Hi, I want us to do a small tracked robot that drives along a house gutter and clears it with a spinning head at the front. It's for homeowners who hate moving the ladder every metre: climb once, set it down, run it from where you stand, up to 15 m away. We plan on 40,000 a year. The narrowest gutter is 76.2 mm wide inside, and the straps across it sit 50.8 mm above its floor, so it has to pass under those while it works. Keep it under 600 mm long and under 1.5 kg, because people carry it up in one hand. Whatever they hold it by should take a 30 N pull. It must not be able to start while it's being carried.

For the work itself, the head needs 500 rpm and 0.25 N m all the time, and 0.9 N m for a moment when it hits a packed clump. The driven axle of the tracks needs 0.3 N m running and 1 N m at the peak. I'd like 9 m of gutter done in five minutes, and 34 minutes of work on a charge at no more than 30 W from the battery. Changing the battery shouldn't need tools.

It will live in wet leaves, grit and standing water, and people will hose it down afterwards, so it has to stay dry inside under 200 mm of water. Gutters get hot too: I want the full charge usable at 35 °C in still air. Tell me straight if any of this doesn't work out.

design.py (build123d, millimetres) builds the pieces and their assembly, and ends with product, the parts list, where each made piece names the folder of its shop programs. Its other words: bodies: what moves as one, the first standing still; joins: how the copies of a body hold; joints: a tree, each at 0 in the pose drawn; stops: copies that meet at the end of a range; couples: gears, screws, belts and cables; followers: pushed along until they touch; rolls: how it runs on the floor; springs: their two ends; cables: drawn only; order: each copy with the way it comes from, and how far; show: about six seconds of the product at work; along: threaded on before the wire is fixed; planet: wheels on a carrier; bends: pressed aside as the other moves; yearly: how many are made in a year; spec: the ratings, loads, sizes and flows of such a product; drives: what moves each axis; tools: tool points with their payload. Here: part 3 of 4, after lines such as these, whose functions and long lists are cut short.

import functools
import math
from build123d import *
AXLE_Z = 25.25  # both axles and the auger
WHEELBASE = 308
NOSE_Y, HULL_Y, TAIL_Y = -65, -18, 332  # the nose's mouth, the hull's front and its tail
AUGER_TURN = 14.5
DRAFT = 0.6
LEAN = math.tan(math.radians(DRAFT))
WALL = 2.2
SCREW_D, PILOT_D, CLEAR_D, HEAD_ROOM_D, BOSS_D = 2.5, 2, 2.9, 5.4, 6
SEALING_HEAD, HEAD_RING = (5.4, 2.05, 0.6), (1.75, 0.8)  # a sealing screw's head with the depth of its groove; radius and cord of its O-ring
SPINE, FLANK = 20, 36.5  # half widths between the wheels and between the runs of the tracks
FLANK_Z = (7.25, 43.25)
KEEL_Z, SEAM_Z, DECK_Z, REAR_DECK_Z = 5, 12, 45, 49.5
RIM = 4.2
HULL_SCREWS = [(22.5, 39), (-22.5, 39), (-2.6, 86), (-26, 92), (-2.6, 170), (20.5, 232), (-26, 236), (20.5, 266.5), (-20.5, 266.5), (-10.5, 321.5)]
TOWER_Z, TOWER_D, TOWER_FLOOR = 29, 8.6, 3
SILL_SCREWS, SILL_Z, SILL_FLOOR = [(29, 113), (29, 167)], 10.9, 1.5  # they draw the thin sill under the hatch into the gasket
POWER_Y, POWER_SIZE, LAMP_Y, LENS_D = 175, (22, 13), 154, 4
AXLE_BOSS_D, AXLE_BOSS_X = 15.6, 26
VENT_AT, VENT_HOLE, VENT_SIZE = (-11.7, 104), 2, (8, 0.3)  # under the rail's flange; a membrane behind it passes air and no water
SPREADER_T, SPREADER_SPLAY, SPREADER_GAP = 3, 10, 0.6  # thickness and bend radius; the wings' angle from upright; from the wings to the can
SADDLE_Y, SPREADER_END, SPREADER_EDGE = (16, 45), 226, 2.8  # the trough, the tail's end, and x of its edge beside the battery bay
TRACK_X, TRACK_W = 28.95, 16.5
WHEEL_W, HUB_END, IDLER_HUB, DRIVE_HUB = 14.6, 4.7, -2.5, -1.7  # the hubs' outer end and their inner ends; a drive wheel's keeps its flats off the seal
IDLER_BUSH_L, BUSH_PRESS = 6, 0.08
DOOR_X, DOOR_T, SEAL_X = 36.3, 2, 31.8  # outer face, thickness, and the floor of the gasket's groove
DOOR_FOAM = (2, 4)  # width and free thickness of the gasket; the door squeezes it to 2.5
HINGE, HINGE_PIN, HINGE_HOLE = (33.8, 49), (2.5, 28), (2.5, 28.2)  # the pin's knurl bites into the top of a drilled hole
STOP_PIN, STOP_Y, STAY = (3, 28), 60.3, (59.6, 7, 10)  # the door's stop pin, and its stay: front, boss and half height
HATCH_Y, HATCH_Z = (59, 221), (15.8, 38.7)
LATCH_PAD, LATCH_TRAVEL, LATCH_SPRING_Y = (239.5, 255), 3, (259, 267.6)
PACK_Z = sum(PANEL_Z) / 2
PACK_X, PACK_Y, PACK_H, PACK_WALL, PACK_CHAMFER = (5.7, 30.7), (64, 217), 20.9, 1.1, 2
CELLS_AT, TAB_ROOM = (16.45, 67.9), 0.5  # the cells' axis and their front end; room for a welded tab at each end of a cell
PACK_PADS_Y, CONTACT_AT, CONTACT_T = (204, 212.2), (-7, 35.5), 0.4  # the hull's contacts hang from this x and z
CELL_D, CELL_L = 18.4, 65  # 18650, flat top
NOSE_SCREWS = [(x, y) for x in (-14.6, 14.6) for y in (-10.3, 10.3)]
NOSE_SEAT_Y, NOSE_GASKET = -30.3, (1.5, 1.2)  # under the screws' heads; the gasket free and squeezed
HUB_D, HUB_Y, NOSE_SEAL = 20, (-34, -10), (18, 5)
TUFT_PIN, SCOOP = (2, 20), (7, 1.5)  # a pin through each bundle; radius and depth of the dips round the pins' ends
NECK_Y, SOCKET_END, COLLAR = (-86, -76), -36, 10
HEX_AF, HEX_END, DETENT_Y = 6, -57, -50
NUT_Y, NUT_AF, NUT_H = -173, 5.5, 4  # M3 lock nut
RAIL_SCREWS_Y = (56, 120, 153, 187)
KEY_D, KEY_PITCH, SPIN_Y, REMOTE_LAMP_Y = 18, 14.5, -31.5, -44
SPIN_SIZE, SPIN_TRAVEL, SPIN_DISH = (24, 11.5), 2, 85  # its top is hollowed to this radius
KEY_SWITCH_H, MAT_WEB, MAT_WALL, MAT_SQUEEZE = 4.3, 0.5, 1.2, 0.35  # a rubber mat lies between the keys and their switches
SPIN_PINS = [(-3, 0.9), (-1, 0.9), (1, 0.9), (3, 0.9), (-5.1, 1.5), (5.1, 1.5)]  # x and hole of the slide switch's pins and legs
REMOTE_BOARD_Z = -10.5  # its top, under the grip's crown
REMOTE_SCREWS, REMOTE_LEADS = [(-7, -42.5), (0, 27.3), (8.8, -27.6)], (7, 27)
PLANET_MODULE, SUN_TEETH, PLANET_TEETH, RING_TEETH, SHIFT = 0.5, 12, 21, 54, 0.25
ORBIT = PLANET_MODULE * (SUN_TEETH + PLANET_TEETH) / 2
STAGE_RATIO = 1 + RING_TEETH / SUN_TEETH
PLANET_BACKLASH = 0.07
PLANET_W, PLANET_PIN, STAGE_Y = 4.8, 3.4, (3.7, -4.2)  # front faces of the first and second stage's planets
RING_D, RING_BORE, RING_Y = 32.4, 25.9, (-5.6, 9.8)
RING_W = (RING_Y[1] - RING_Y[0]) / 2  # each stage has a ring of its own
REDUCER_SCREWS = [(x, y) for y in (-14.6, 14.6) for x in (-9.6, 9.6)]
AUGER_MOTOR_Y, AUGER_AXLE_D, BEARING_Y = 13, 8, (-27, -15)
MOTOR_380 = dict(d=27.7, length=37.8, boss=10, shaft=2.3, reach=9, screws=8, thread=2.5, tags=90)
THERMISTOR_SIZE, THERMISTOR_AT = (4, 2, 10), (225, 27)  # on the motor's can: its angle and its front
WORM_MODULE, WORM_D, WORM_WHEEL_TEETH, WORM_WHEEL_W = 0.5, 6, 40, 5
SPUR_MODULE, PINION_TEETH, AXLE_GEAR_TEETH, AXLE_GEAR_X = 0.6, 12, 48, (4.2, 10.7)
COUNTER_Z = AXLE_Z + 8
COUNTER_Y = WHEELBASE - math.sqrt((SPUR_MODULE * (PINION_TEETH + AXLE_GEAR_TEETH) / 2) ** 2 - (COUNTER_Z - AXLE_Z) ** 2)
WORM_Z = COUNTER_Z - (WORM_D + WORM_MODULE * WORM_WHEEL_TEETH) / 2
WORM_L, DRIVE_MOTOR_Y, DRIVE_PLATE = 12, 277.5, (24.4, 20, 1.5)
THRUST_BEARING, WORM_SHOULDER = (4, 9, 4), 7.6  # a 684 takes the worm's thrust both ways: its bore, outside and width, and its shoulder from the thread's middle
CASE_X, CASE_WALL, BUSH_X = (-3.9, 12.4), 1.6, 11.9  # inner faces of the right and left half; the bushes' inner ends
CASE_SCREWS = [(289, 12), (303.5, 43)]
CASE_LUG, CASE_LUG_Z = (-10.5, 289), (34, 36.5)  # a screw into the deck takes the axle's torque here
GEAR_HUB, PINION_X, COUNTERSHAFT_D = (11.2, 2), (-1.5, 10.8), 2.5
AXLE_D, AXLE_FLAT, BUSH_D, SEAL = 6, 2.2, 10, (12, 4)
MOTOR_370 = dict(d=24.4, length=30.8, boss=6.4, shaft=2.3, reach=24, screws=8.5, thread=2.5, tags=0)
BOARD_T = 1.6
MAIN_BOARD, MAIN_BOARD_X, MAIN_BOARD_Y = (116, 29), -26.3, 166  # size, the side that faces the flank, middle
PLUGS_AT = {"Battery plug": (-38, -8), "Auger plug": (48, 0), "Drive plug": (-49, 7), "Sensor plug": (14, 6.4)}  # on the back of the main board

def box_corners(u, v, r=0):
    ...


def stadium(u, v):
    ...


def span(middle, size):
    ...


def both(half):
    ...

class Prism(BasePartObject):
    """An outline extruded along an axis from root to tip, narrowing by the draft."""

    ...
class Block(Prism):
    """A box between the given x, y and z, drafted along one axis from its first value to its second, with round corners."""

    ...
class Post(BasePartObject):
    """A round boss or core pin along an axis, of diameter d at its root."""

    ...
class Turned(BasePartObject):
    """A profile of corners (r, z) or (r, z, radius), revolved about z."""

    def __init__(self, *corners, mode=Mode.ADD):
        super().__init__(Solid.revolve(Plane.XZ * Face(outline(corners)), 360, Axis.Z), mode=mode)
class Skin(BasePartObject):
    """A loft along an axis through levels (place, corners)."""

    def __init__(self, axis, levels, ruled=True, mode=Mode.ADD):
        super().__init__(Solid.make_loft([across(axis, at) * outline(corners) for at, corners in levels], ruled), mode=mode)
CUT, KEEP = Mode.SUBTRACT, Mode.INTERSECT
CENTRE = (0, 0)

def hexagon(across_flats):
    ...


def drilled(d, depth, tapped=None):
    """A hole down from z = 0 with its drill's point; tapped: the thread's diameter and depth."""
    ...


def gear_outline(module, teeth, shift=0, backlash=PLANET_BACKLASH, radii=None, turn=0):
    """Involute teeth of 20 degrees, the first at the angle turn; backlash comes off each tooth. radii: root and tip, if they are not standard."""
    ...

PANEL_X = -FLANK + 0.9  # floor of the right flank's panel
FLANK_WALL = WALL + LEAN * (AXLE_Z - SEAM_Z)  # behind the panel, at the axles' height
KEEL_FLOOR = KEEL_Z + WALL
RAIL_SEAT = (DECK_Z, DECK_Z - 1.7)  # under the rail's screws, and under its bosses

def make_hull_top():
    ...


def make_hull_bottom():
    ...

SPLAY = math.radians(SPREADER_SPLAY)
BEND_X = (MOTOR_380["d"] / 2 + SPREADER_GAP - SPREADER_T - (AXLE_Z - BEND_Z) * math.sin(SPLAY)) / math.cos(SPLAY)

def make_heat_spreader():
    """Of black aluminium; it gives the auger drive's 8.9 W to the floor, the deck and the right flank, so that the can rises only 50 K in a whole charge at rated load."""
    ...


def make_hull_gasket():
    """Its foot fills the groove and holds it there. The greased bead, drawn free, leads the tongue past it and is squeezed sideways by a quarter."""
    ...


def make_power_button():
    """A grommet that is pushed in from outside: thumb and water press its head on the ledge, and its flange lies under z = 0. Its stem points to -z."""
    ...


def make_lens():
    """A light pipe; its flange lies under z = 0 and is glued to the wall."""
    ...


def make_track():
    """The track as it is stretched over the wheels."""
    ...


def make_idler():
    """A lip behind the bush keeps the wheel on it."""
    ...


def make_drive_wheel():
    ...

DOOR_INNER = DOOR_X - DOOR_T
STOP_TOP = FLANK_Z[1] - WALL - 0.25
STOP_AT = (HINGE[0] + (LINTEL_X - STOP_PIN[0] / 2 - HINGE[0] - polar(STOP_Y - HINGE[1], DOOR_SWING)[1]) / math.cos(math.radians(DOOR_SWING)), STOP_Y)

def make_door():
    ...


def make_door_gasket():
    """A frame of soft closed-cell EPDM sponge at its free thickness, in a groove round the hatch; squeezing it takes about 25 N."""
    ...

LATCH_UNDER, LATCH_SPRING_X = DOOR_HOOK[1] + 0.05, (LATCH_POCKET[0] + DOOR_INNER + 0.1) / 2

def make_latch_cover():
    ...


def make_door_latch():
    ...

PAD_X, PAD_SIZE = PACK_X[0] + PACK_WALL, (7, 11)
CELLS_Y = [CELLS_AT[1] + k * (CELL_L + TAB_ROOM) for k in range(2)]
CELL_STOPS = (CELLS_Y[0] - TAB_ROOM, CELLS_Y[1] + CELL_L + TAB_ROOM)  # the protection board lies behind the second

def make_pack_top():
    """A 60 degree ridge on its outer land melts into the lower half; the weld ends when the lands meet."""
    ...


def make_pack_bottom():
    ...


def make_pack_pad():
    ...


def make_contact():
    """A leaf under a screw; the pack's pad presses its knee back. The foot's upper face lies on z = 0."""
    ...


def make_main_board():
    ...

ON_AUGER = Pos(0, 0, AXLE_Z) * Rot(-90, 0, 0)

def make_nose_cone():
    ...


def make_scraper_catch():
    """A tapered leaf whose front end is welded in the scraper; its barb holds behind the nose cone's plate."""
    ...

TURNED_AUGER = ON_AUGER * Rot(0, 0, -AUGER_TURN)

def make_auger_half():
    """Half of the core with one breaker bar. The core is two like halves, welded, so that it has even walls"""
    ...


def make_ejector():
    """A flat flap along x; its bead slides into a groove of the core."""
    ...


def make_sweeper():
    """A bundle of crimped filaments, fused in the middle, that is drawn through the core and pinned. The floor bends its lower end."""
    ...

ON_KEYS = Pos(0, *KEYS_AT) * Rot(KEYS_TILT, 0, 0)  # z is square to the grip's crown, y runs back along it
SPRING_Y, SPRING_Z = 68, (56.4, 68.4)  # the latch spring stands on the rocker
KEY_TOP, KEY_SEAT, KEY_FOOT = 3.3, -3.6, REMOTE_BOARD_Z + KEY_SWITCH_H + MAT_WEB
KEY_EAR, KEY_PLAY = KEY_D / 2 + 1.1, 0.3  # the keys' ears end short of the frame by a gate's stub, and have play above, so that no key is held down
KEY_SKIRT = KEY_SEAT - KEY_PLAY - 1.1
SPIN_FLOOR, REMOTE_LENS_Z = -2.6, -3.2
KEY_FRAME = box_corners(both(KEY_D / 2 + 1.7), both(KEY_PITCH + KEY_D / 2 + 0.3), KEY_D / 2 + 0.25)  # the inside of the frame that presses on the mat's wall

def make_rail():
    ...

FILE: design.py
def key_fittings(y):
    """Two ears keep a key in, and its stem rests on the mat, over the switch."""
    with BuildPart() as fittings:
        for side in (-1, 1):
            Block("z", (side * (KEY_D / 2 - 1.2), side * KEY_EAR), span(y * 0.8, 4), (KEY_SKIRT, KEY_SEAT - KEY_PLAY), draft=0)
        Post("z", (0, y), 3.2, KEY_TOP - 1, KEY_FOOT)
    return fittings.part


def make_clean_key():
    with BuildPart() as key:
        Post("z", CENTRE, KEY_D, KEY_SKIRT, KEY_TOP)
        fillet(key.edges().group_by(Axis.Z)[-1], 0.8)
        Post("z", CENTRE, KEY_D - 3, KEY_SKIRT, KEY_TOP - 1.6, mode=CUT)
        add(key_fittings(0))
    return key.part


def make_arrow_key():
    def body(inset):
        with BuildPart() as solid:
            Prism("z", [(-KEY_D / 2, 4.5, 0), (KEY_D / 2, 4.5, 0), (KEY_D / 2, KEY_PITCH + KEY_D / 2, KEY_D / 2 - 0.05), (-KEY_D / 2, KEY_PITCH + KEY_D / 2, KEY_D / 2 - 0.05)], KEY_SKIRT, KEY_TOP - 0.3 - inset, inset=inset)
            if not inset:
                fillet(solid.edges().group_by(Axis.Z)[-1], 0.8)
            Post("z", CENTRE, KEY_D + 0.5 + 2 * inset, KEY_SKIRT, KEY_TOP, draft=-DRAFT, mode=CUT)
        return solid.part

    with BuildPart() as key:
        add(body(0))
        add(body(1.5), mode=CUT)
        add(key_fittings(KEY_PITCH + 1.5))
    return key.part


def make_spin_slider():
    long, wide = SPIN_SIZE
    socket = (REMOTE_BOARD_Z + 4.9, REMOTE_BOARD_Z + 8.5)
    with BuildPart() as slider:
        Prism("z", stadium(both(long / 2), both(wide / 2)), SPIN_FLOOR + 0.2, 4)
        Post("y", (0, 2.4 + SPIN_DISH), 2 * SPIN_DISH, *both(wide), draft=0, mode=CUT)
        fillet(slider.faces().sort_by(Axis.Z)[-1].edges(), 0.8)
        Prism("z", stadium(both(long / 2), both(wide / 2)), SPIN_FLOOR + 0.2, 0.8, inset=1.5, mode=CUT)
        Block("z", both(2.5), both(2.15), (1, socket[0]), r=0.8)
        Block("z", both(1.02), both(0.77), socket, draft=0, mode=CUT)
        for at in [*((x, 0) for x in both(1.22)), *((0, y) for y in both(0.97))]:  # four crush ribs grip the switch's lever
            Post("z", at, 0.6, socket[0] + 0.4, socket[1], draft=0)
    return slider.part


def make_key_mat():
    """A cap of soft silicone over the three switches; its wall stands on the board, and the grip's frame squeezes it. z = 0 is the board's top."""
    with BuildPart() as hollow:
        Prism("z", KEY_FRAME, 0, KEY_SWITCH_H)
        Post("z", REMOTE_SCREWS[1], BOSS_D - 0.4 + 2 * MAT_WALL, 0, KEY_SWITCH_H, draft=-DRAFT, mode=CUT)
    with BuildPart() as mat:
        Prism("z", KEY_FRAME, 0, KEY_SWITCH_H + MAT_WEB, inset=-MAT_WALL)
        Post("z", REMOTE_SCREWS[1], BOSS_D - 0.55, 0, KEY_SWITCH_H + MAT_WEB, draft=-DRAFT, mode=CUT)  # the rear boss locates it
        add(hollow.part, mode=CUT)
    return mat.part


REMOTE_BOARD = [(-10.8, -47, 1), (7, -47, 1), (7, -38, 1), (12, -38, 1), (12, 30.3, 1), (-12, 30.3, 1), (-12, -38, 0), (-10.8, -40, 0)]


def make_remote_board():
    with BuildPart() as board:
        Prism("z", REMOTE_BOARD, 0, BOARD_T, draft=0)
        with Locations(*REMOTE_SCREWS):
            Hole(2.7 / 2)
        for x, d in SPIN_PINS:
            Post("z", (x, SPIN_Y), d, 0, BOARD_T, draft=0, mode=CUT)
    return board.part


# ---------------------------------------------------------------- auger reducer

CARRIER_T = 2.7
AXLE_END_Y, CLIP_Y = STAGE_Y[1] - 0.3, HUB_Y[1] + 0.2
CARRIER_Y = AXLE_END_Y - 3.5  # the second carrier stops on the ends of the axle's flats
CASE_FRONT_Y = HULL_Y + WALL + LEAN * (AXLE_Z - SEAM_Z)
PLANET_GATE, GATE_DIP = (3.3, 0), 0.4  # a dip takes the gate's stub
PLANET_LEAD, BORE_LEAD = 0.45, 0.3  # chamfers that lead in the carriers' pins, and the motors' shafts
PLANET_BORE = PLANET_PIN + 0.16
ROOT_R, LEAD_LAND = 0.15, 0.15  # of the sintered planets: the teeth's roots, and the flat in which each chamfer ends
MOTOR_SEAT = 2  # under the heads of the auger motor's screws


def sun_outline():
    return gear_outline(PLANET_MODULE, SUN_TEETH, SHIFT)


def make_sun():
    with BuildPart() as sun:
        extrude(sun_outline(), PLANET_W, dir=(0, 0, 1))
        Post("z", CENTRE, MOTOR_380["shaft"] - 0.02, 0, PLANET_W, draft=0, mode=CUT)
        Post("z", CENTRE, MOTOR_380["shaft"] - 0.02, PLANET_W - BORE_LEAD, PLANET_W, draft=-45, mode=CUT)
    return sun.part


def planet_outline():
    return gear_outline(PLANET_MODULE, PLANET_TEETH, -SHIFT)


def planet_leads(land=0):
    return [Post("z", CENTRE, PLANET_BORE + 2 * land, inner, end, draft=-45, mode=Mode.PRIVATE) for inner, end in ((PLANET_LEAD, 0), (PLANET_W - PLANET_LEAD, PLANET_W))]


def make_planet():
    """Of acetal, which keeps the fast first stage quiet."""
    with BuildPart() as planet:
        extrude(planet_outline(), PLANET_W, dir=(0, 0, 1))
        Post("z", CENTRE, PLANET_BORE, 0, PLANET_W, draft=0, mode=CUT)
        add(planet_leads(), mode=CUT)
        Post("z", PLANET_GATE, 1.7, PLANET_W, PLANET_W - GATE_DIP, draft=10, mode=CUT)
    return planet.part


def make_output_planet():
    """Of hardened steel, since the second stage has to stop the motor when the auger jams."""
    with BuildPart() as planet:
        with BuildSketch() as teeth:
            add(planet_outline())
            fillet(teeth.vertices().group_by(lambda v: round(math.hypot(v.X, v.Y), 2))[0], ROOT_R)
        extrude(amount=PLANET_W, dir=(0, 0, 1))
        Post("z", CENTRE, PLANET_BORE, 0, PLANET_W, draft=0, mode=CUT)
        add(planet_leads(LEAD_LAND), mode=CUT)
    return planet.part


def make_first_carrier():
    """Carries the first planets behind it and the second sun before it; its nose runs in the axle."""
    back = STAGE_Y[0] - 0.2
    with BuildPart() as carrier:
        Post("z", CENTRE, RING_BORE - 0.5, back - CARRIER_T, back, draft=0)
        with PolarLocations(ORBIT, 3):
            Post("z", CENTRE, PLANET_PIN, back, STAGE_Y[0] + PLANET_W, draft=0)
        extrude(Pos(0, 0, STAGE_Y[1]) * sun_outline(), back - CARRIER_T - STAGE_Y[1], dir=(0, 0, 1))
        Post("z", CENTRE, 2.85, STAGE_Y[1], STAGE_Y[1] - 2.8, draft=0)
    return carrier.part


def axle_flats(play=0):
    with BuildSketch() as section:
        Circle(AUGER_AXLE_D / 2 + play)
        Rectangle(AUGER_AXLE_D + 1, HEX_AF + 2 * play, mode=KEEP)
    return section.sketch


def make_second_carrier():
    back = STAGE_Y[1] - 0.2
    with BuildPart() as carrier:
        Post("z", CENTRE, 22.6, CARRIER_Y, back, draft=0)
        with PolarLocations(ORBIT, 3):
            Post("z", CENTRE, PLANET_PIN, back, STAGE_Y[1] + PLANET_W, draft=0)
        extrude(Pos(0, 0, CARRIER_Y) * axle_flats(0.06), back - CARRIER_Y, dir=(0, 0, 1), mode=CUT)
    return carrier.part


def reducer_outline():
    with BuildSketch() as shape:
        Circle(RING_D / 2)
        with Locations(*REDUCER_SCREWS):
            Circle(2.9)
        fillet(shape.vertices().filter_by(lambda v: abs(math.hypot(v.X, v.Y) - RING_D / 2) < 0.01 and abs(v.Y) > 5), 1)
        with Locations(*REDUCER_SCREWS):
            Circle(1.4, mode=CUT)
    return shape.sketch


def ring_bore():
    return gear_outline(PLANET_MODULE, RING_TEETH, -SHIFT, -PLANET_BACKLASH, (RING_BORE / 2, PLANET_MODULE * (RING_TEETH / 2 + 1.25 - SHIFT)))

def make_ring_gear():
    with BuildPart() as ring:
        extrude(reducer_outline(), RING_W, dir=(0, 0, 1))
        extrude(ring_bore(), RING_W, dir=(0, 0, 1), mode=CUT)
    return ring.part


def make_reducer_case():
    """Centres the ring on the nose cone's hub, and takes the screws of both; its front leans with the hull's wall."""
    front = CASE_FRONT_Y - 0.3
    with BuildPart() as case:
        Turned((HUB_D / 2 + 0.05, front), (15, front), (14.85, RING_Y[0]), (RING_BORE / 2 - 0.06, RING_Y[0]), (RING_BORE / 2 - 0.06, RING_Y[0] + 0.7), (RING_BORE / 2 - 0.3, RING_Y[0] + 1),
               (11.9, RING_Y[0] + 1), (11.8, front + 2.8), (HUB_D / 2 + 0.05, front + 2.8))
        with PolarLocations(0, 6):  # ribs keep the second carrier in its planets until the axle is in
            Block("z", (HUB_D / 2 + 0.25, 12.5), both(0.8), (front + 2, CARRIER_Y - 0.3))
        for screws, pilot in ((NOSE_SCREWS, PILOT_D + 0.3), (REDUCER_SCREWS, PILOT_D + 0.15)):
            for at in screws:
                with Locations(Rot(0, 0, math.degrees(math.atan2(at[1], at[0])))):
                    Block("z", (14, math.hypot(*at)), both(1.7), (front, RING_Y[0]))
                Post("z", at, 5.7, front, RING_Y[0])
                Post("z", at, pilot, RING_Y[0], front, mode=CUT)
        split(bisect_by=Plane((0, 0, CASE_FRONT_Y), z_dir=(0, LEAN, 1)), keep=Keep.TOP)
        Block("z", both(SPINE), (AXLE_Z - SEAM_Z - 0.3, SPINE), (front - 1, HULL_Y + RIM + 0.2), draft=0, mode=CUT)  # clears the lower shell's rim
    return case.part


def make_motor_flange():
    """Of metal, so that the ring gears spread the motor's heat."""
    with BuildPart() as flange:
        extrude(Pos(0, 0, RING_Y[1]) * reducer_outline(), AUGER_MOTOR_Y - RING_Y[1], dir=(0, 0, 1))
        Turned((0, RING_Y[1] - 1), (RING_BORE / 2 - 0.3, RING_Y[1] - 1), (RING_BORE / 2 - 0.06, RING_Y[1] - 0.7), (RING_BORE / 2 - 0.06, RING_Y[1]), (0, RING_Y[1]))
        Post("z", CENTRE, MOTOR_380["boss"] + 0.1, AUGER_MOTOR_Y - MOTOR_SEAT - 0.2, AUGER_MOTOR_Y, draft=0, mode=CUT)
        Post("z", CENTRE, 7.8, RING_Y[1] - 1, AUGER_MOTOR_Y, draft=0, mode=CUT)
        for x in both(MOTOR_380["screws"]):
            Post("z", (x, 0), HEAD_ROOM_D, RING_Y[1] - 1, AUGER_MOTOR_Y - MOTOR_SEAT, draft=0, mode=CUT)
            Post("z", (x, 0), 2.8, RING_Y[1] - 1, AUGER_MOTOR_Y, draft=0, mode=CUT)
    return flange.part


HEX_R = 3.55  # turned before the flats are milled
AUGER_AXLE = [(HEX_R - 0.8, HEX_END), (HEX_R, HEX_END + 0.8), (HEX_R, SOCKET_END), (AUGER_AXLE_D / 2, SOCKET_END + 0.8), (AUGER_AXLE_D / 2, BEARING_Y[0] - 1.5),
              (5, BEARING_Y[0] - 1.5), (5, BEARING_Y[0]), (AUGER_AXLE_D / 2, BEARING_Y[0]), (AUGER_AXLE_D / 2, AXLE_END_Y - 1.2), (HEX_AF / 2 - 0.2, AXLE_END_Y)]  # the rear cone finds the carrier
AUGER_GROOVES = [(4.8, DETENT_Y - 1, 2), (6, CLIP_Y, 0.75)]  # diameter, start and width: for the socket's beads, and for the clip
PILOT_HOLE, PILOT_LEAD = (3, 3.4), 0.5


def make_auger_axle():
    with BuildPart() as axle:
        Turned((0, HEX_END), *AUGER_AXLE, (0, AXLE_END_Y))
        for d, start, width in AUGER_GROOVES:
            Turned((d / 2, start), (6, start), (6, start + width), (d / 2, start + width), mode=CUT)
        with BuildSketch(Plane.XY.offset(HEX_END)):
            Circle(AUGER_AXLE_D)
            RegularPolygon(HEX_AF / 2 - 0.02, 6, major_radius=False, mode=CUT)
        extrude(amount=SOCKET_END - HEX_END, mode=CUT)
        for side in (-1, 1):
            Block("z", both(AUGER_AXLE_D), (side * HEX_AF / 2, side * AUGER_AXLE_D), (CARRIER_Y, AXLE_END_Y), draft=0, mode=CUT)
        add(drilled(*PILOT_HOLE).moved(Pos(0, 0, AXLE_END_Y)), mode=CUT)
        Post("z", CENTRE, PILOT_HOLE[0], AXLE_END_Y - PILOT_LEAD, AXLE_END_Y, draft=-45, mode=CUT)
    return axle.part


# ---------------------------------------------------------------- track drive
# Pieces on the axles are built along z, which is the robot's x; their -x points up.

ON_REAR_AXLE = Pos(0, WHEELBASE, AXLE_Z) * Rot(0, 90, 0)
ON_COUNTERSHAFT = Pos(0, COUNTER_Y, COUNTER_Z) * Rot(0, 90, 0)
MESH_TURN = math.degrees(math.atan2(WHEELBASE - COUNTER_Y, COUNTER_Z - AXLE_Z))  # from the countershaft toward the axle
WORM_LEAD, WORM_BACKLASH = math.pi * WORM_MODULE, 0.05
WORM_HELIX = math.degrees(math.atan(WORM_MODULE / WORM_D))
WORM_GAP = (0.33, WORM_D / 2 - 1.25 * WORM_MODULE)  # the groove's width at its root, and the root's radius
WORM_END = WORM_SHOULDER + THRUST_BEARING[2]
THRUST_Y = COUNTER_Y - WORM_END  # the bearing's front
WORM_JOURNAL = [(THRUST_BEARING[0] / 2 - 0.31, WORM_END), (THRUST_BEARING[0] / 2 - 0.01, WORM_END - 0.3), (THRUST_BEARING[0] / 2 - 0.01, WORM_SHOULDER), (2.35, WORM_SHOULDER), (2.35, WORM_L / 2)]
JOURNAL_BORE = 2.4  # it clears the motor's shaft, so that the press doesn't swell the journal
AXLE_BODY = (8, 3, BUSH_X - 0.2)  # its diameter, its flat from the axis, and its half length
WHEEL_SEAT_X = (TRACK_X + DRIVE_HUB, TRACK_X + HUB_END - 0.15)
STUB_X = (SPINE - 0.8, TRACK_X + HUB_END + 0.15)
END_HOLE = (2.5, 9, (3, 6.5))  # M3
COUNTERSHAFT_X, PINION_BORE, PINION_PRESS, SPUR_BACKLASH = (-6.5, 13.5), COUNTERSHAFT_D + 0.05, 0.04, 0.09
CASE_SHAPE = [(DRIVE_MOTOR_Y + 0.1, 7.85, 1), (WHEELBASE + 17.4, 7.85, 17.3), (WHEELBASE + 17.4, 46.15, 20.5), (DRIVE_MOTOR_Y + 0.1, 46.15, 12)]
AXLE_GEAR_W, PLATE_TAB, CASE_END = AXLE_GEAR_X[1] - AXLE_GEAR_X[0], 8, SPINE - WALL - 0.4


def make_worm():
    """Single start, right-handed; z = 0 is the middle of its thread. It is pressed on to a gauge, so that its bearing holds the rotor midway in its end float."""
    width, root_r = WORM_GAP
    tip_r, flare = WORM_D / 2 + WORM_MODULE, math.tan(math.radians(20))
    mouth = width / 2 + flare * (tip_r + 0.1 - root_r)
    with BuildPart() as groove:
        with BuildSketch(Plane.XZ):
            Polygon((root_r, -width / 2), (tip_r + 0.1, -mouth), (tip_r + 0.1, mouth), (root_r, width / 2), align=None)
        sweep(path=Edge.make_helix(WORM_LEAD, WORM_LEAD, root_r), is_frenet=True)
    with BuildPart() as worm:
        Cylinder(tip_r, WORM_L)
        for k in range(-5, 5):
            add(groove.part.moved(Pos(0, 0, k * WORM_LEAD)), mode=CUT)
        Turned((0, WORM_END), *WORM_JOURNAL, (0, WORM_L / 2))
        Hole((MOTOR_370["shaft"] - 0.02) / 2)
        add(drilled(JOURNAL_BORE, WORM_END - WORM_L / 2).moved(Pos(0, 0, WORM_END)), mode=CUT)
        Post("z", CENTRE, JOURNAL_BORE, WORM_END - BORE_LEAD / 2, WORM_END, draft=-45, mode=CUT)
    return worm.part


def worm_wheel_recesses():
    with BuildPart() as recesses:
        for side in (-1, 1):
            Turned((5.9, side * WORM_WHEEL_W / 2), (8, side * WORM_WHEEL_W / 2), (7.8, side * 1.3), (6.1, side * 1.3))
    return recesses.part


def pinion_outline(less=0, turn=0):
    pitch_r = SPUR_MODULE * PINION_TEETH / 2
    return gear_outline(SPUR_MODULE, PINION_TEETH, SHIFT, SPUR_BACKLASH + less, [pitch_r + SPUR_MODULE * (SHIFT + k) - less / 2 for k in (-1.25, 1)], turn)


def make_pinion():
    """It turns on the countershaft; its right end is pressed into the worm wheel."""
    with BuildPart() as pinion:
        extrude(Pos(0, 0, PINION_X[0]) * pinion_outline(), PINION_X[1] - PINION_X[0], dir=(0, 0, 1))
        Post("z", CENTRE, PINION_BORE, *PINION_X, draft=0, mode=CUT)
        Post("z", CENTRE, PINION_BORE, PINION_X[0] + BORE_LEAD, PINION_X[0], draft=-45, mode=CUT)
    return pinion.part


def worm_wheel(cut=True):
    """The pinion's teeth key it, and end on the floor of their seat; the wheel's own teeth are hobbed."""
    half, twist = WORM_WHEEL_W / 2, math.degrees(WORM_WHEEL_W / (WORM_WHEEL_TEETH / 2 * WORM_D))
    with BuildPart() as wheel:
        if cut:
            add(Solid.extrude_linear_with_rotation(Pos(0, 0, -half) * gear_outline(WORM_MODULE, WORM_WHEEL_TEETH, 0, WORM_BACKLASH, turn=-twist / 2), (0, 0, -half), (0, 0, WORM_WHEEL_W), twist))
        else:
            for side in (-1, 1):
                Post("z", CENTRE, WORM_MODULE * (WORM_WHEEL_TEETH + 2), 0, side * half, draft=0)
        add(worm_wheel_recesses(), mode=CUT)
        extrude(Pos(0, 0, PINION_X[0]) * pinion_outline(PINION_PRESS, MESH_TURN), WORM_WHEEL_W, dir=(0, 0, 1), mode=CUT)
        Post("z", CENTRE, 8, half - 0.6, half, draft=-45, mode=CUT)
        Post("z", CENTRE, COUNTERSHAFT_D + 0.5, -half, half, draft=0, mode=CUT)
    return wheel.part


def make_worm_wheel():
    return worm_wheel()


def flatted(d, flat):
    with BuildSketch() as section:
        Circle(d / 2)
        with Locations((-flat, 0)):
            Rectangle(d, d, align=(Align.MAX, Align.CENTER), mode=CUT)
    return section.sketch


def make_axle_gear():
    """Its hub lies in a sleeve of the gear case, which keeps it centred until the axle is in."""
    hub_d, hub_l = GEAR_HUB
    with BuildPart() as gear:
        extrude(gear_outline(SPUR_MODULE, AXLE_GEAR_TEETH, -SHIFT, SPUR_BACKLASH), AXLE_GEAR_W, dir=(0, 0, 1))
        Post("z", CENTRE, hub_d, 0, -hub_l, draft=0)
        extrude(Pos(0, 0, -hub_l) * flatted(AXLE_BODY[0] + 0.12, AXLE_BODY[1] + 0.06), hub_l + AXLE_GEAR_W, dir=(0, 0, 1), mode=CUT)
        with PolarLocations(9.4, 4, 45):  # lightening holes
            Hole(2)
    return gear.part


JOURNAL_R = AXLE_D / 2 - 0.02
RAMP = math.tan(math.radians(30))  # the seals' lips slide up the axle's ends and out of its flats at this slope
AXLE_HALF = [(AXLE_BODY[0] / 2, AXLE_BODY[2] - 0.5), (AXLE_BODY[0] / 2 - 0.5, AXLE_BODY[2]), (JOURNAL_R, AXLE_BODY[2]), (JOURNAL_R, WHEEL_SEAT_X[1] - 0.5 / RAMP), (JOURNAL_R - 0.5, WHEEL_SEAT_X[1])]
WHEEL_FLATS = [(AXLE_FLAT, (-WHEEL_SEAT_X[1], -WHEEL_SEAT_X[0])), (AXLE_FLAT, WHEEL_SEAT_X)]
AXLE_FLATS = {-1: [WHEEL_FLATS[0], (AXLE_BODY[1], (AXLE_GEAR_X[0] - GEAR_HUB[1], AXLE_BODY[2])), WHEEL_FLATS[1]], 1: WHEEL_FLATS}  # on each side: two for a wheel, one for the gear


def make_drive_axle():
    end = WHEEL_SEAT_X[1]
    with BuildPart() as axle:
        Turned((0, -end), *[(r, -z) for r, z in AXLE_HALF[::-1]], *AXLE_HALF, (0, end))
        for side, flats in AXLE_FLATS.items():
            for flat, z in flats:
                Block("z", (side * flat, side * AXLE_D), both(AXLE_D), z, draft=0, mode=CUT)
            for foot in both(WHEEL_SEAT_X[0]):
                Prism("y", [(side * AXLE_FLAT, foot), *((side * (AXLE_FLAT + 1), z) for z in span(foot, 2 / RAMP))], *both(AXLE_D), draft=0, mode=CUT)
        with Locations(Pos(0, 0, end), Rot(180, 0, 0) * Pos(0, 0, end)):
            add(drilled(*END_HOLE), mode=CUT)
    return axle.part


STUB = [(JOURNAL_R - 0.4, STUB_X[0]), (JOURNAL_R, STUB_X[0] + 0.4), (JOURNAL_R, STUB_X[1] - 0.4), (JOURNAL_R - 0.4, STUB_X[1])]


def make_stub_axle():
    """Its inner end is knurled and pressed into the hull."""
    with BuildPart() as stub:
        Turned((0, STUB_X[0]), *STUB, (0, STUB_X[1]))
        add(drilled(*END_HOLE).moved(Pos(0, 0, STUB_X[1])), mode=CUT)
    return stub.part


def make_motor_plate():
    """Carries the drive motor; its two tabs sit in the gear case's walls."""
    wide, high, thick = DRIVE_PLATE
    with BuildPart() as plate:
        with BuildSketch():
            RectangleRounded(wide, high, 1)
            RectangleRounded(wide + 2 * CASE_WALL + 0.4, PLATE_TAB, 0.8)
            Circle(MOTOR_370["boss"] / 2 + 0.05, mode=CUT)
            with GridLocations(2 * MOTOR_370["screws"], 1, 2, 1):
                Circle(1.4, mode=CUT)
        extrude(amount=thick)
    return plate.part


def case_body(side, inset=0):
    """A half of the gear case as a solid; the right half is deep only at the motor."""
    depth = CASE_WALL - inset
    with BuildPart() as body:
        Prism("x", CASE_SHAPE, 0, CASE_X[side > 0] + side * depth, inset=inset)
        if side < 0:
            Block("x", (CASE_X[0], -CASE_X[1] - depth), (DRIVE_MOTOR_Y + 0.15 + inset, DRIVE_MOTOR_Y + 6.6 - inset), (7.9 + inset, WORM_Z + 12.4 - inset), r=max(1 - inset, 0.3))
    return body.part


def case_openings(side):
    """For the motor's plate and its tab."""
    wide, high, thick = DRIVE_PLATE
    with BuildPart() as openings:
        Block("x", (0, side * CASE_X[1]), (DRIVE_MOTOR_Y - 1, DRIVE_MOTOR_Y + CASE_WALL + 0.6), span(WORM_Z, high + 0.5))
        Block("x", (side * (CASE_X[1] - 1), side * (CASE_X[1] + CASE_WALL + 0.5)), (DRIVE_MOTOR_Y, DRIVE_MOTOR_Y + thick + 0.1), span(WORM_Z, PLATE_TAB + 0.15), draft=0)
        for z in span(WORM_Z, PLATE_TAB - 2.4):  # crush ribs hold the tab tight
            Post("x", (DRIVE_MOTOR_Y + thick + 0.36, z), 0.8, side * (CASE_X[1] + 0.3), side * (CASE_X[1] + CASE_WALL + 0.5), draft=0, mode=CUT)
    return openings.part


def bush_seat(side):
    """From outside, down to the lip that stops the bush."""
    with BuildPart() as seat:
        Post("x", (WHEELBASE, AXLE_Z), BUSH_D + 0.06, side * BUSH_X, side * SPINE, draft=0)
        Post("x", (WHEELBASE, AXLE_Z), BUSH_D + 0.06, side * (CASE_END - 0.5), side * CASE_END, draft=-30)
    return seat.part


def case_lug():
    """A slotted lug between two cheeks, on the outside of the right half."""
    (x, y), (bottom, top), wall = CASE_LUG, CASE_LUG_Z, CASE_X[0] - CASE_WALL + 0.5
    with BuildPart() as lug:
        Block("x", (wall, x - 3.5), span(y, 9.6), (bottom - 0.05, top + 0.05))
        for cheek in span(y, 8.2):
            Skin("x", [(wall, box_corners(span(cheek, 1.3), (bottom - 6, bottom + 1))), (x - 3, box_corners(span(cheek, 1.1), (bottom, bottom + 1)))])
        Post("z", CASE_LUG, CLEAR_D, bottom - 1, top + 1, draft=0, mode=CUT)
        Block("x", (x, x - 4), span(y, CLEAR_D), (bottom - 1, top + 1), draft=-DRAFT, mode=CUT)
    return lug.part


def thrust_room(side):
    """The outer ring of the worm's bearing lies between two lips, and floats sideways, so that it takes the thrust and leaves the motor's own bearings free."""
    _, outside, width = THRUST_BEARING
    (front, rear), deep = span(THRUST_Y + width / 2, width + 0.15), side * (CASE_X[1] + 1)
    with BuildPart() as room:
        Block("x", (0, deep), (front, rear), span(WORM_Z, outside + 0.4))
        add(case_body(side, CASE_WALL), mode=KEEP)
        Block("x", (0, side * CASE_X[1]), (DRIVE_MOTOR_Y, THRUST_Y + 1), span(WORM_Z, 5.7))  # passes the head of the motor's screw
        Post("y", (0, WORM_Z), outside + 0.3, front + 0.05, rear - 0.05, draft=0)
        Post("y", (0, WORM_Z), outside - 1.6, DRIVE_MOTOR_Y, COUNTER_Y - WORM_L / 2, draft=0)
    return room.part


def thrust_seat(side):
    _, outside, width = THRUST_BEARING
    lips = span(THRUST_Y + width / 2, width + 2.4)
    with BuildPart() as seat:
        Block("x", (0, side * (CASE_X[1] + 0.5)), (lips[0] + 0.15, lips[1]), span(WORM_Z, outside + 2.8), draft=-DRAFT)
        add(case_body(side), mode=KEEP)
        Post("x", (COUNTER_Y, COUNTER_Z), WORM_MODULE * (WORM_WHEEL_TEETH + 2) + 0.8, 0, side * (WORM_WHEEL_W / 2 + 0.4), draft=0, mode=CUT)  # clears the worm wheel
        if side < 0:
            Block("x", (CASE_X[0], -outside / 2 - CASE_WALL), (lips[1] - 2, lips[1]), span(WORM_Z, 6))
    return seat.part


def case_half(side):
    inner = CASE_X[side > 0]
    gear_end = AXLE_GEAR_X[1] + 0.3 if side > 0 else -WORM_WHEEL_W / 2 - 0.2
    with BuildPart() as half:
        add(case_body(side))
        add(case_body(side, CASE_WALL), mode=CUT)
        Block("x", (side * CASE_X[1], side * (CASE_X[1] + CASE_WALL)), (DRIVE_MOTOR_Y - 2.4, DRIVE_MOTOR_Y + 1), span(WORM_Z, 14), r=1, draft=0)
        Post("x", (WHEELBASE, AXLE_Z), 13.6, inner, side * CASE_END)
        if side > 0:
            Post("x", (WHEELBASE, AXLE_Z), 13.6, inner, gear_end, draft=0)
        else:
            Post("x", (WHEELBASE, AXLE_Z), 14.2, inner, AXLE_GEAR_X[0] - 0.3)
            Post("x", (WHEELBASE, AXLE_Z), GEAR_HUB[0] + 0.3, AXLE_GEAR_X[0] - GEAR_HUB[1] - 0.3, AXLE_GEAR_X[0], draft=-DRAFT, mode=CUT)
            Post("x", (WHEELBASE, AXLE_Z), BUSH_D, 1.4 - BUSH_X, AXLE_GEAR_X[0], draft=-DRAFT, mode=CUT)
            add(case_lug())
        Post("x", (WHEELBASE, AXLE_Z), AXLE_BODY[0] + 0.5, 0, side * SPINE, draft=0, mode=CUT)
        add(bush_seat(side), mode=CUT)
        Post("x", (COUNTER_Y, COUNTER_Z), 5.8, inner, gear_end, draft=0)
        Post("x", (COUNTER_Y, COUNTER_Z), 5.8, inner, COUNTERSHAFT_X[side > 0] + side * 1.6)
        Post("x", (COUNTER_Y, COUNTER_Z), COUNTERSHAFT_D + 0.04, 0, COUNTERSHAFT_X[side > 0] + side * 0.1, draft=0, mode=CUT)
        for at in CASE_SCREWS:
            Post("x", at, 5.4, 0, inner + side * 0.5, draft=-DRAFT)
            if side > 0:
                Post("x", at, 3.9, 0, -1, draft=0)  # a spigot locates the other half
                Post("x", at, PILOT_D, -1, inner - 0.5, mode=CUT)
            else:
                Post("x", at, 4, 0, -1.2, draft=0, mode=CUT)
                Post("x", at, CLEAR_D, 0, inner - CASE_WALL, draft=0, mode=CUT)
        if side < 0:  # a fork steadies the end of the worm's shaft
            Block("x", (inner - 0.5, 2.4), (COUNTER_Y + WORM_L / 2 + 0.5, WHEELBASE - 6), span(WORM_Z, 6))
            Post("y", (0, WORM_Z), MOTOR_370["shaft"] + 0.15, COUNTER_Y, WHEELBASE - 6, draft=0, mode=CUT)
            Block("x", (0, 3), (COUNTER_Y, WHEELBASE - 6), span(WORM_Z, MOTOR_370["shaft"] + 0.15), draft=0, mode=CUT)
        add(case_openings(side), mode=CUT)
        add(thrust_seat(side))
        add(thrust_room(side), mode=CUT)
    return half.part


def make_left_case():
    return case_half(1)


def make_right_case():
    return case_half(-1)


# ---------------------------------------------------------------- bought parts

LATCH_SPRING, ROCKER_SPRING = (0.45, 4, 11.2), (0.4, 3.9, 16)  # wire, outside and free length
AAA_D, AAA_L = 10.3, 44.3
HOLDER_SIZE, HOLDER_PITCH = (52, 24.5, 12), 11.5
HOLDER_BAYS = [Rot(0, 0, turn) * Pos(1.5 - HOLDER_SIZE[0] / 2, HOLDER_PITCH / 2, 6.75) * Rot(0, 90, 0) for turn in (0, 180)]
CELL_SPRING_L = HOLDER_SIZE[0] - 3 - AAA_L
PLUGS = {"Battery plug": (10.2, 5.2, 17), "Auger plug": (7.9, 8.5, 16.5), "Drive plug": (7.4, 5.8, 9.8), "Sensor plug": (5.9, 4.5, 8)}  # socket with its plug in


def pan_screw(d, length, head_d, head_h, point):
    """A pan head with a cross recess; the shank points to -z."""
    with BuildPart() as screw:
        Turned((0, -length), (d / 2 - point[0], -length), (d / 2, point[1] - length), (d / 2, 0), (head_d / 2, 0), (head_d / 2, head_h, head_h * 0.55), (0, head_h))
        for turn in (0, 90):
            with Locations(Rot(0, 0, turn)):
                Prism("y", [(-0.52 * d, head_h + 0.01), (-0.15 * d, 0.25 * head_h), (0.15 * d, 0.25 * head_h), (0.52 * d, head_h + 0.01)], *both(0.12 * d), draft=0, mode=CUT)
    return screw.part


def tapping_screw(length):
    return pan_screw(SCREW_D, length, 4.75, 2.05, (1, 2))


def sealing_screw(length):
    """A thread-forming screw with a groove under its head, in which an O-ring is captive."""
    (head_d, head_h, groove), (radius, cord) = SEALING_HEAD, HEAD_RING
    with BuildPart() as screw:
        add(pan_screw(SCREW_D, length, head_d, head_h, (1, 2)))
        Turned(*box_corners((SCREW_D / 2, radius + 0.7 * cord), (0, groove)), mode=CUT)
    return screw.part


def machine_screw(d, length):
    return pan_screw(d, length, *{2.5: (5, 2.1), 3: (5.6, 2.4)}[d], (0.12 * d, 0.12 * d))


def ring(bore, outside, length, edge=0):
    """Bushes, washers, bearing rings, and springs at their fitted length."""
    with BuildPart() as part:
        Post("z", CENTRE, outside, 0, length, draft=0)
        Post("z", CENTRE, bore, 0, length, draft=0, mode=CUT)
        if edge:
            chamfer(part.edges().filter_by(GeomType.CIRCLE), edge)
    return part.part


def dowel(d, length):
    with BuildPart() as pin:
        Post("z", CENTRE, d, 0, length, draft=0)
        chamfer(pin.edges().filter_by(GeomType.CIRCLE), d / 10)
    return pin.part


def gripping_pin(d, length, grip):
    """A pin whose knurl or grooves stand 0.04 proud between two heights."""
    with BuildPart() as pin:
        add(dowel(d, length))
        Post("z", CENTRE, d + 0.08, *grip, draft=0)
    return pin.part


def make_latch_spring():
    wire, outer, _ = LATCH_SPRING
    return ring(outer - 2 * wire, outer, LATCH_SPRING_Y[1] - LATCH_SPRING_Y[0])


def make_rocker_spring():
    wire, outer, _ = ROCKER_SPRING
    return ring(outer - 2 * wire, outer, SPRING_Z[1] - SPRING_Z[0])


def make_head_ring():
    with BuildPart() as o_ring:
        with Locations((0, 0, SEALING_HEAD[2] / 2)):
            Torus(HEAD_RING[0], HEAD_RING[1] / 2)
    return o_ring.part


def make_nut():
    with BuildPart() as nut:
        Prism("z", hexagon(NUT_AF), 0, 2.4, draft=0)
        Turned((0, 2.4), (2.6, 2.4), (2.6, NUT_H, 0.5), (0, NUT_H))
        Post("z", CENTRE, 3, 0, NUT_H, draft=0, mode=CUT)
    return nut.part


def make_clip():
    with BuildPart() as clip:
        with BuildSketch():
            Circle(6)
            Circle(3, mode=CUT)
            Polygon((0, -2.6), (6, -3), (6, 3), (0, 2.6), align=None, mode=CUT)
        extrude(amount=0.7)
    return clip.part


def shaft_seal(d, outside, width):
    """Its open side, on z = 0, faces the water, which presses the sprung lip on the shaft; a second lip keeps grease behind it. The lips are drawn as they sit."""
    r, h = d / 2, (outside - d) / 2
    section = [(0.93, 1), (1, 0.9), (1, 0.1), (0.93, 0), (0.76, 0), (0.72, 0.72), (0.42, 0.72), (0.46, 0.12), (0.3, 0.05), (0, 0.28), (0.25, 0.72), (0.25, 0.8), (0, 0.9), (0, 0.96), (0.25, 1)]
    with BuildPart() as seal:
        Turned(*[(r + a * h, b * width) for a, b in section])
    return seal.part


def motor_can(d, length, boss, shaft, screws, thread, tags, **_):
    """The front lies on z = 0, and the shaft points to +z."""
    with BuildPart() as can:
        Turned((0, 2), (boss / 2, 2), (boss / 2, 0), (d / 2, 0, 0.9), (d / 2, 5.5 - length), (d / 2 - 0.5, 5.5 - length), (d / 2 - 0.5, -length), (boss / 2, -length), (boss / 2, -length - 1.5), (0, -length - 1.5))
        Post("z", CENTRE, shaft + 0.04, 2, 4 - length, draft=0, mode=CUT)
        with PolarLocations(d / 3, 2, tags):
            Block("z", both(0.2), both(1.3), (-length, -length - 4), draft=0)  # terminals
        for side in (-1, 1):
            Post("z", (side * screws, 0), thread, 0, -4.2, draft=0, mode=CUT)
    return can.part


def motor_shaft(length, shaft, reach, **_):
    with BuildPart() as rotor:
        Post("z", CENTRE, shaft, 4.1 - length, reach, draft=0)
        chamfer(rotor.edges().group_by(Axis.Z)[-1], 0.2)
    return rotor.part


def make_thermistor():
    """Its head, with the glue that beds it on the auger motor's can; x points away from the motor's axis."""
    (wide, thick, long), radius = THERMISTOR_SIZE, MOTOR_380["d"] / 2
    with BuildPart() as head:
        Block("z", (radius - 1, radius + thick), both(wide / 2), (0, long), r=0.8, draft=0)
        Post("z", CENTRE, 2 * radius + 0.04, 0, long, draft=0, mode=CUT)
    return head.part


def make_gap_filler():
    """It is dispensed into the heat spreader's trough, and cures round the can."""
    floor, top = KEEL_FLOOR + SPREADER_T, AXLE_Z - 2.5
    heel = BEND_X + SPREADER_T * math.tan(math.pi / 4 - SPLAY / 2)
    brim = heel + (top - floor) * math.tan(SPLAY)
    with BuildPart() as filler:
        Prism("y", [(-heel, floor, SPREADER_T), (heel, floor, SPREADER_T), (brim, top), (-brim, top)], SADDLE_Y[0] + 1, SADDLE_Y[1] - 1, draft=0)
        Post("y", (0, AXLE_Z), MOTOR_380["d"], *SADDLE_Y, draft=0, mode=CUT)
    return filler.part


def make_vent():
    with BuildPart() as membrane:
        Post("z", CENTRE, VENT_SIZE[0], 0, VENT_SIZE[1], draft=0)
    return membrane.part


def cell(d, length, button_d, button_h):
    with BuildPart() as can:
        Turned((0, 0), (d / 2 - 0.4, 0), (d / 2, 0.5), (d / 2, length - button_h - 0.5), (d / 2 - 0.4, length - button_h), (button_d / 2, length - button_h), (button_d / 2, length), (0, length))
    return can.part


def plain_box(x, y, z):
    with BuildPart() as box:
        Block("z", both(x / 2), both(y / 2), (0, z), r=0.4, draft=0)
    return box.part


def plug(name):
    """A keyed socket with its plug and latch."""
    wide, deep, high = PLUGS[name]
    with BuildPart() as body:
        Block("z", both(wide / 2), (-deep / 2, deep / 2 - 1.6), (0, high), r=0.4, draft=0)
        Block("z", both(wide / 4), (0, deep / 2), (0, 0.8 * high), draft=0)
    return body.part


def make_switch_body():
    with BuildPart() as body:
        Block("z", both(3), both(3), (0, 3.5), draft=0)
        Post("z", CENTRE, 3.7, 2.2, 3.5, draft=0, mode=CUT)
        with GridLocations(7.4, 4.5, 2, 2):
            Block("z", both(0.8), both(0.35), (0, 0.3), draft=0)
    return body.part


def make_switch_button():
    with BuildPart() as button:
        Post("z", CENTRE, 3.5, 2.7, KEY_SWITCH_H, draft=0)
    return button.part


def make_slide_switch():
    with BuildPart() as body:
        Block("z", both(5.3), both(2.2), (0, 4.5), draft=0)
        Block("z", both(1.1 + SPIN_TRAVEL), both(0.85), (3.5, 4.5), draft=0, mode=CUT)
        for x, hole in SPIN_PINS:
            Block("z", span(x, 0.6 if hole < 1 else 0.3), both(0.2 if hole < 1 else 0.55), (0, -3.2), draft=0)
    return body.part


def make_switch_lever():
    """At one end of its travel."""
    with BuildPart() as lever:
        Block("z", span(-SPIN_TRAVEL, 2), both(0.75), (3.55, 8.5), draft=0)
    return lever.part


def make_cell_holder():
    long, wide, high = HOLDER_SIZE
    with BuildPart() as tray:
        Block("z", both(long / 2), both(wide / 2), (0, high), r=1, draft=0)
        Block("z", both(long / 2 - 1.5), both(wide / 2 - 1.1), (1.5, high), draft=0, mode=CUT)
        Block("z", both(long / 2 - 1.5), both(0.55), (1.5, 4.5), draft=0)
        Block("z", both(long / 4), both(wide), (high / 2, high), draft=0, mode=CUT)  # room for fingers
        with Locations(*HOLDER_BAYS):  # a spring for each cell, at its fitted length
            Turned((2.8, -0.2), (3.4, -0.2), (2.2, CELL_SPRING_L), (1.6, CELL_SPRING_L))
    return tray.part


# ---------------------------------------------------------------- assembly

SIDES = (1, -1)  # left, with the door, and right
FLIP, TO_REAR, FROM_RIGHT = Rot(180, 0, 0), Rot(-90, 0, 0), Rot(0, -90, 0)
ON_WORM = Pos(0, DRIVE_MOTOR_Y, WORM_Z) * TO_REAR
ON_AUGER_MOTOR = ON_AUGER * Pos(0, 0, AUGER_MOTOR_Y) * FLIP
ON_MAIN_BOARD = Plane((MAIN_BOARD_X + BOARD_T, MAIN_BOARD_Y, AXLE_Z), x_dir=(0, -1, 0), z_dir=(-1, 0, 0)).location
ON_REMOTE_BOARD = ON_KEYS * Pos(0, 0, REMOTE_BOARD_Z)
SUN_TURN, *CARRIER_TURNS = (-AUGER_TURN * STAGE_RATIO**stages for stages in (2, 1, 0))
PLANETS_AT = [ON_AUGER * Rot(0, 0, turn + 120 * k) * Pos(ORBIT, 0, y) * Rot(0, 0, -turn * RING_TEETH / PLANET_TEETH) for y, turn in zip(STAGE_Y, CARRIER_TURNS) for k in range(3)]
SWITCHES_Y = (0, KEY_PITCH + 1.5, -KEY_PITCH - 1.5)  # clean, reverse, forward
GUARD_SIZE = (14, 11.4, 3)  # the pack's protection board
GUARD_AT = (18, CELL_STOPS[1] + 1.8 + GUARD_SIZE[1] / 2, PACK_Z - PACK_H / 2 + PACK_WALL)
ON_THERMISTOR = ON_AUGER * Pos(0, 0, THERMISTOR_AT[1]) * Rot(0, 0, THERMISTOR_AT[0])
HULL_HEADS, SILL_HEADS = ([Pos(x, y, z) * FLIP for x, y in screws] for screws, z in ((HULL_SCREWS, TOWER_Z - TOWER_FLOOR), (SILL_SCREWS, SILL_Z - SILL_FLOOR)))
NOSE_HEADS = [ON_AUGER * Pos(x, y, NOSE_SEAT_Y) * FLIP for x, y in NOSE_SCREWS]
SEALING_SCREWS = {"Hull screw": (12, HULL_HEADS), "Sill screw": (6, SILL_HEADS), "Nose screw": (22, NOSE_HEADS)}  # length and places
WHEEL_ENDS = [(0, STUB_X[1]), (WHEELBASE, TRACK_X + HUB_END)]  # each axle's y, and the x of its washers
WASHER_T = 0.8


def on_axle(y, side, x=0):
    """z points out of the hull, and -x up."""
    return Pos(side * x, y, AXLE_Z) * Rot(0, 90, 0) * Rot(90 - 90 * side, 0, 0)


def in_flank(y):
    """On the inside of the right flank; z points out."""
    return Plane((PANEL_X + FLANK_WALL + 0.02, y, AXLE_Z), x_dir=(0, -1, 0), z_dir=(-1, 0, 0)).location


if __name__ == "__main__":
    track, idler, drive_wheel, stub_axle, lens = make_track(), make_idler(), make_drive_wheel(), make_stub_axle(), make_lens()
    auger_half, sweeper, scraper_catch, planet, arrow_key = make_auger_half(), make_sweeper(), make_scraper_catch(), make_planet(), make_arrow_key()
    ring_gear, contact, pack_pad, switch_body, switch_button = make_ring_gear(), make_contact(), make_pack_pad(), make_switch_body(), make_switch_button()
    output_planet = make_output_planet()
    short_screw, screw, long_screw = tapping_screw(8), tapping_screw(12), tapping_screw(25)
    hull_screw, sill_screw, nose_screw = (sealing_screw(length) for length, _ in SEALING_SCREWS.values())
    hull_ring_seal, sill_ring_seal, nose_ring_seal = (make_head_ring() for _ in SEALING_SCREWS)
    ejector, tuft_pin = make_ejector(), dowel(*TUFT_PIN)
    wheel_screw, auger_motor_screw, drive_motor_screw = machine_screw(3, 6), machine_screw(2.5, 5), machine_screw(2.5, 4)

    washer, axle_bush, idler_bush, axle_seal = ring(3.2, 9, WASHER_T), ring(AXLE_D, BUSH_D, 10, 0.3), ring(AXLE_D, BUSH_D, IDLER_BUSH_L, 0.3), shaft_seal(AXLE_D, *SEAL)
    inner_ring, outer_ring = ring(AUGER_AXLE_D, 10.6, 5), ring(11, 16, 5, 0.3)
    pack_cell, remote_cell = cell(CELL_D, CELL_L, 8, 0.1), cell(AAA_D, AAA_L, 3.6, 1.2)
    assembly = Compound(children=[
        make_hull_top(),  # Hull top-1
        make_hull_bottom(),  # Hull bottom-1
        make_hull_gasket(),  # Hull gasket-1
        make_heat_spreader(),  # Heat spreader-1
        make_gap_filler(),  # Gap filler-1
        Pos(*VENT_AT, DECK_Z - WALL) * FLIP * make_vent(),  # Vent-1
        *[place * hull_screw for place in HULL_HEADS],  # Hull screw
        *[place * hull_ring_seal for place in HULL_HEADS],  # Hull screw ring
        *[place * sill_screw for place in SILL_HEADS],  # Sill screw
        *[place * sill_ring_seal for place in SILL_HEADS],  # Sill screw ring
        in_flank(POWER_Y) * make_power_button(),  # Power button-1
        in_flank(LAMP_Y) * lens,  # Lens-1
        ON_MAIN_BOARD * make_main_board(),  # Main board-1
        ON_MAIN_BOARD * Pos(PLUGS_AT["Battery plug"]) * FLIP * plug("Battery plug"),  # Battery plug-1
        ON_MAIN_BOARD * Pos(PLUGS_AT["Auger plug"]) * FLIP * plug("Auger plug"),  # Auger plug-1
        ON_MAIN_BOARD * Pos(PLUGS_AT["Drive plug"]) * FLIP * plug("Drive plug"),  # Drive plug-1
        ON_MAIN_BOARD * Pos(PLUGS_AT["Sensor plug"]) * FLIP * plug("Sensor plug"),  # Sensor plug-1
        *[Pos(CONTACT_AT[0], y, CONTACT_AT[1]) * contact for y in PACK_PADS_Y],  # Contact
        *[Pos(CONTACT_AT[0], y, CONTACT_AT[1] - CONTACT_T) * FLIP * short_screw for y in PACK_PADS_Y],  # Contact screw
        make_rail(),  # Rail-1
        *[Pos(0, y, RAIL_SEAT[0]) * short_screw for y in RAIL_SCREWS_Y],  # Rail screw

        make_door(),  # Door-1
        Pos((SEAL_X + DOOR_INNER - DOOR_FOAM[1]) / 2, sum(HATCH_Y) / 2, PACK_Z) * Plane.YZ.location * make_door_gasket(),  # Door gasket-1
        Pos(*HINGE, FLANK_Z[1] - HINGE_HOLE[1]) * gripping_pin(*HINGE_PIN, (HINGE_PIN[1] - 5.3, HINGE_PIN[1] - 0.3)),  # Hinge pin-1
        Pos(*STOP_AT, STOP_TOP - STOP_PIN[1]) * gripping_pin(*STOP_PIN, span(STOP_PIN[1] / 2, STOP_PIN[1] / 2)),  # Stop pin-1
        make_door_latch(),  # Door latch-1
        Pos(LATCH_SPRING_X, LATCH_SPRING_Y[0], PACK_Z) * TO_REAR * make_latch_spring(),  # Latch spring-1
        make_latch_cover(),  # Latch cover-1
        Pos(0, 0, PACK_Z) * make_pack_top(),  # Pack top-1
        Pos(0, 0, PACK_Z) * make_pack_bottom(),  # Pack bottom-1
        *[Pos(CELLS_AT[0], y, PACK_Z) * TO_REAR * pack_cell for y in CELLS_Y],  # Pack cell
        Pos(GUARD_AT) * plain_box(*GUARD_SIZE),  # Pack guard-1
        *[Pos(PAD_X, y, PACK_Z) * Plane.YZ.location * pack_pad for y in PACK_PADS_Y],  # Pack pad

        ON_WORM * motor_can(**MOTOR_370),  # Drive motor-1
        ON_WORM * motor_shaft(**MOTOR_370),  # Drive motor shaft-1
        ON_WORM * make_motor_plate(),  # Motor plate-1
        *[ON_WORM * Pos(side * MOTOR_370["screws"], 0, DRIVE_PLATE[2]) * drive_motor_screw for side in SIDES],  # Drive motor screw with thread lock
        ON_WORM * Pos(0, 0, COUNTER_Y - DRIVE_MOTOR_Y) * Rot(0, 0, -90) * FLIP * make_worm(),  # Worm-1
        Pos(0, THRUST_Y, WORM_Z) * TO_REAR * ring(THRUST_BEARING[0], 5.6, THRUST_BEARING[2]),  # Worm bearing inner-1
        Pos(0, THRUST_Y, WORM_Z) * TO_REAR * ring(6, *THRUST_BEARING[1:], 0.3),  # Worm bearing outer-1
        ON_COUNTERSHAFT * make_worm_wheel(),  # Worm wheel-1
        ON_COUNTERSHAFT * Rot(0, 0, MESH_TURN) * make_pinion(),  # Pinion-1
        ON_COUNTERSHAFT * Pos(0, 0, COUNTERSHAFT_X[0]) * dowel(COUNTERSHAFT_D, COUNTERSHAFT_X[1] - COUNTERSHAFT_X[0]),  # Countershaft-1
        ON_REAR_AXLE * Pos(0, 0, AXLE_GEAR_X[0]) * make_axle_gear(),  # Axle gear-1
        ON_REAR_AXLE * make_drive_axle(),  # Drive axle-1
        make_left_case(),  # Left case-1
        make_right_case(),  # Right case-1
        *[Pos(CASE_X[0] - CASE_WALL, y, z) * FROM_RIGHT * screw for y, z in CASE_SCREWS],  # Case screw
        Pos(*CASE_LUG, CASE_LUG_Z[0]) * FLIP * short_screw,  # Lug screw-1
        *[on_axle(WHEELBASE, side, BUSH_X) * axle_bush for side in SIDES],  # Axle bush
        *[on_axle(WHEELBASE, side, AXLE_BOSS_X) * FLIP * axle_seal for side in SIDES],  # Axle seal
        *[on_axle(WHEELBASE, side, TRACK_X) * Rot(0, 0, 90 - 90 * side) * drive_wheel for side in SIDES],  # Drive wheel
        *[on_axle(0, side) * stub_axle for side in SIDES],  # Stub axle
        *[on_axle(0, side, TRACK_X) * idler for side in SIDES],  # Idler
        *[on_axle(0, side, TRACK_X + HUB_END - IDLER_BUSH_L) * idler_bush for side in SIDES],  # Idler bush
        *[on_axle(y, side, x) * washer for y, x in WHEEL_ENDS for side in SIDES],  # Wheel washer
        *[on_axle(y, side, x + WASHER_T) * wheel_screw for y, x in WHEEL_ENDS for side in SIDES],  # Wheel screw with thread lock
        *[Pos(side * TRACK_X, 0, AXLE_Z) * track for side in SIDES],  # Track

        ON_AUGER_MOTOR * motor_can(**MOTOR_380),  # Auger motor-1
        ON_AUGER_MOTOR * motor_shaft(**MOTOR_380),  # Auger motor shaft-1
        ON_THERMISTOR * make_thermistor(),  # Motor thermistor-1
        *[ON_AUGER_MOTOR * Pos(side * MOTOR_380["screws"], 0, MOTOR_SEAT) * auger_motor_screw for side in SIDES],  # Auger motor screw with thread lock
        ON_AUGER * make_motor_flange(),  # Motor flange-1
        ON_AUGER * Pos(0, 0, STAGE_Y[0] + 0.2) * Rot(0, 0, SUN_TURN) * make_sun(),  # Sun-1
        *[place * planet for place in PLANETS_AT[:3]],  # Planet
        *[place * output_planet for place in PLANETS_AT[3:]],  # Output planet
        ON_AUGER * Rot(0, 0, CARRIER_TURNS[0]) * make_first_carrier(),  # First carrier-1
        TURNED_AUGER * make_second_carrier(),  # Second carrier-1
        *[ON_AUGER * Pos(0, 0, y) * ring_gear for y in (RING_Y[0] + RING_W, RING_Y[0])],  # Ring gear
        ON_AUGER * make_reducer_case(),  # Reducer case-1
        *[ON_AUGER * Pos(x, y, AUGER_MOTOR_Y) * long_screw for x, y in REDUCER_SCREWS],  # Reducer screw
        ON_AUGER * make_nose_cone(),  # Nose cone-1
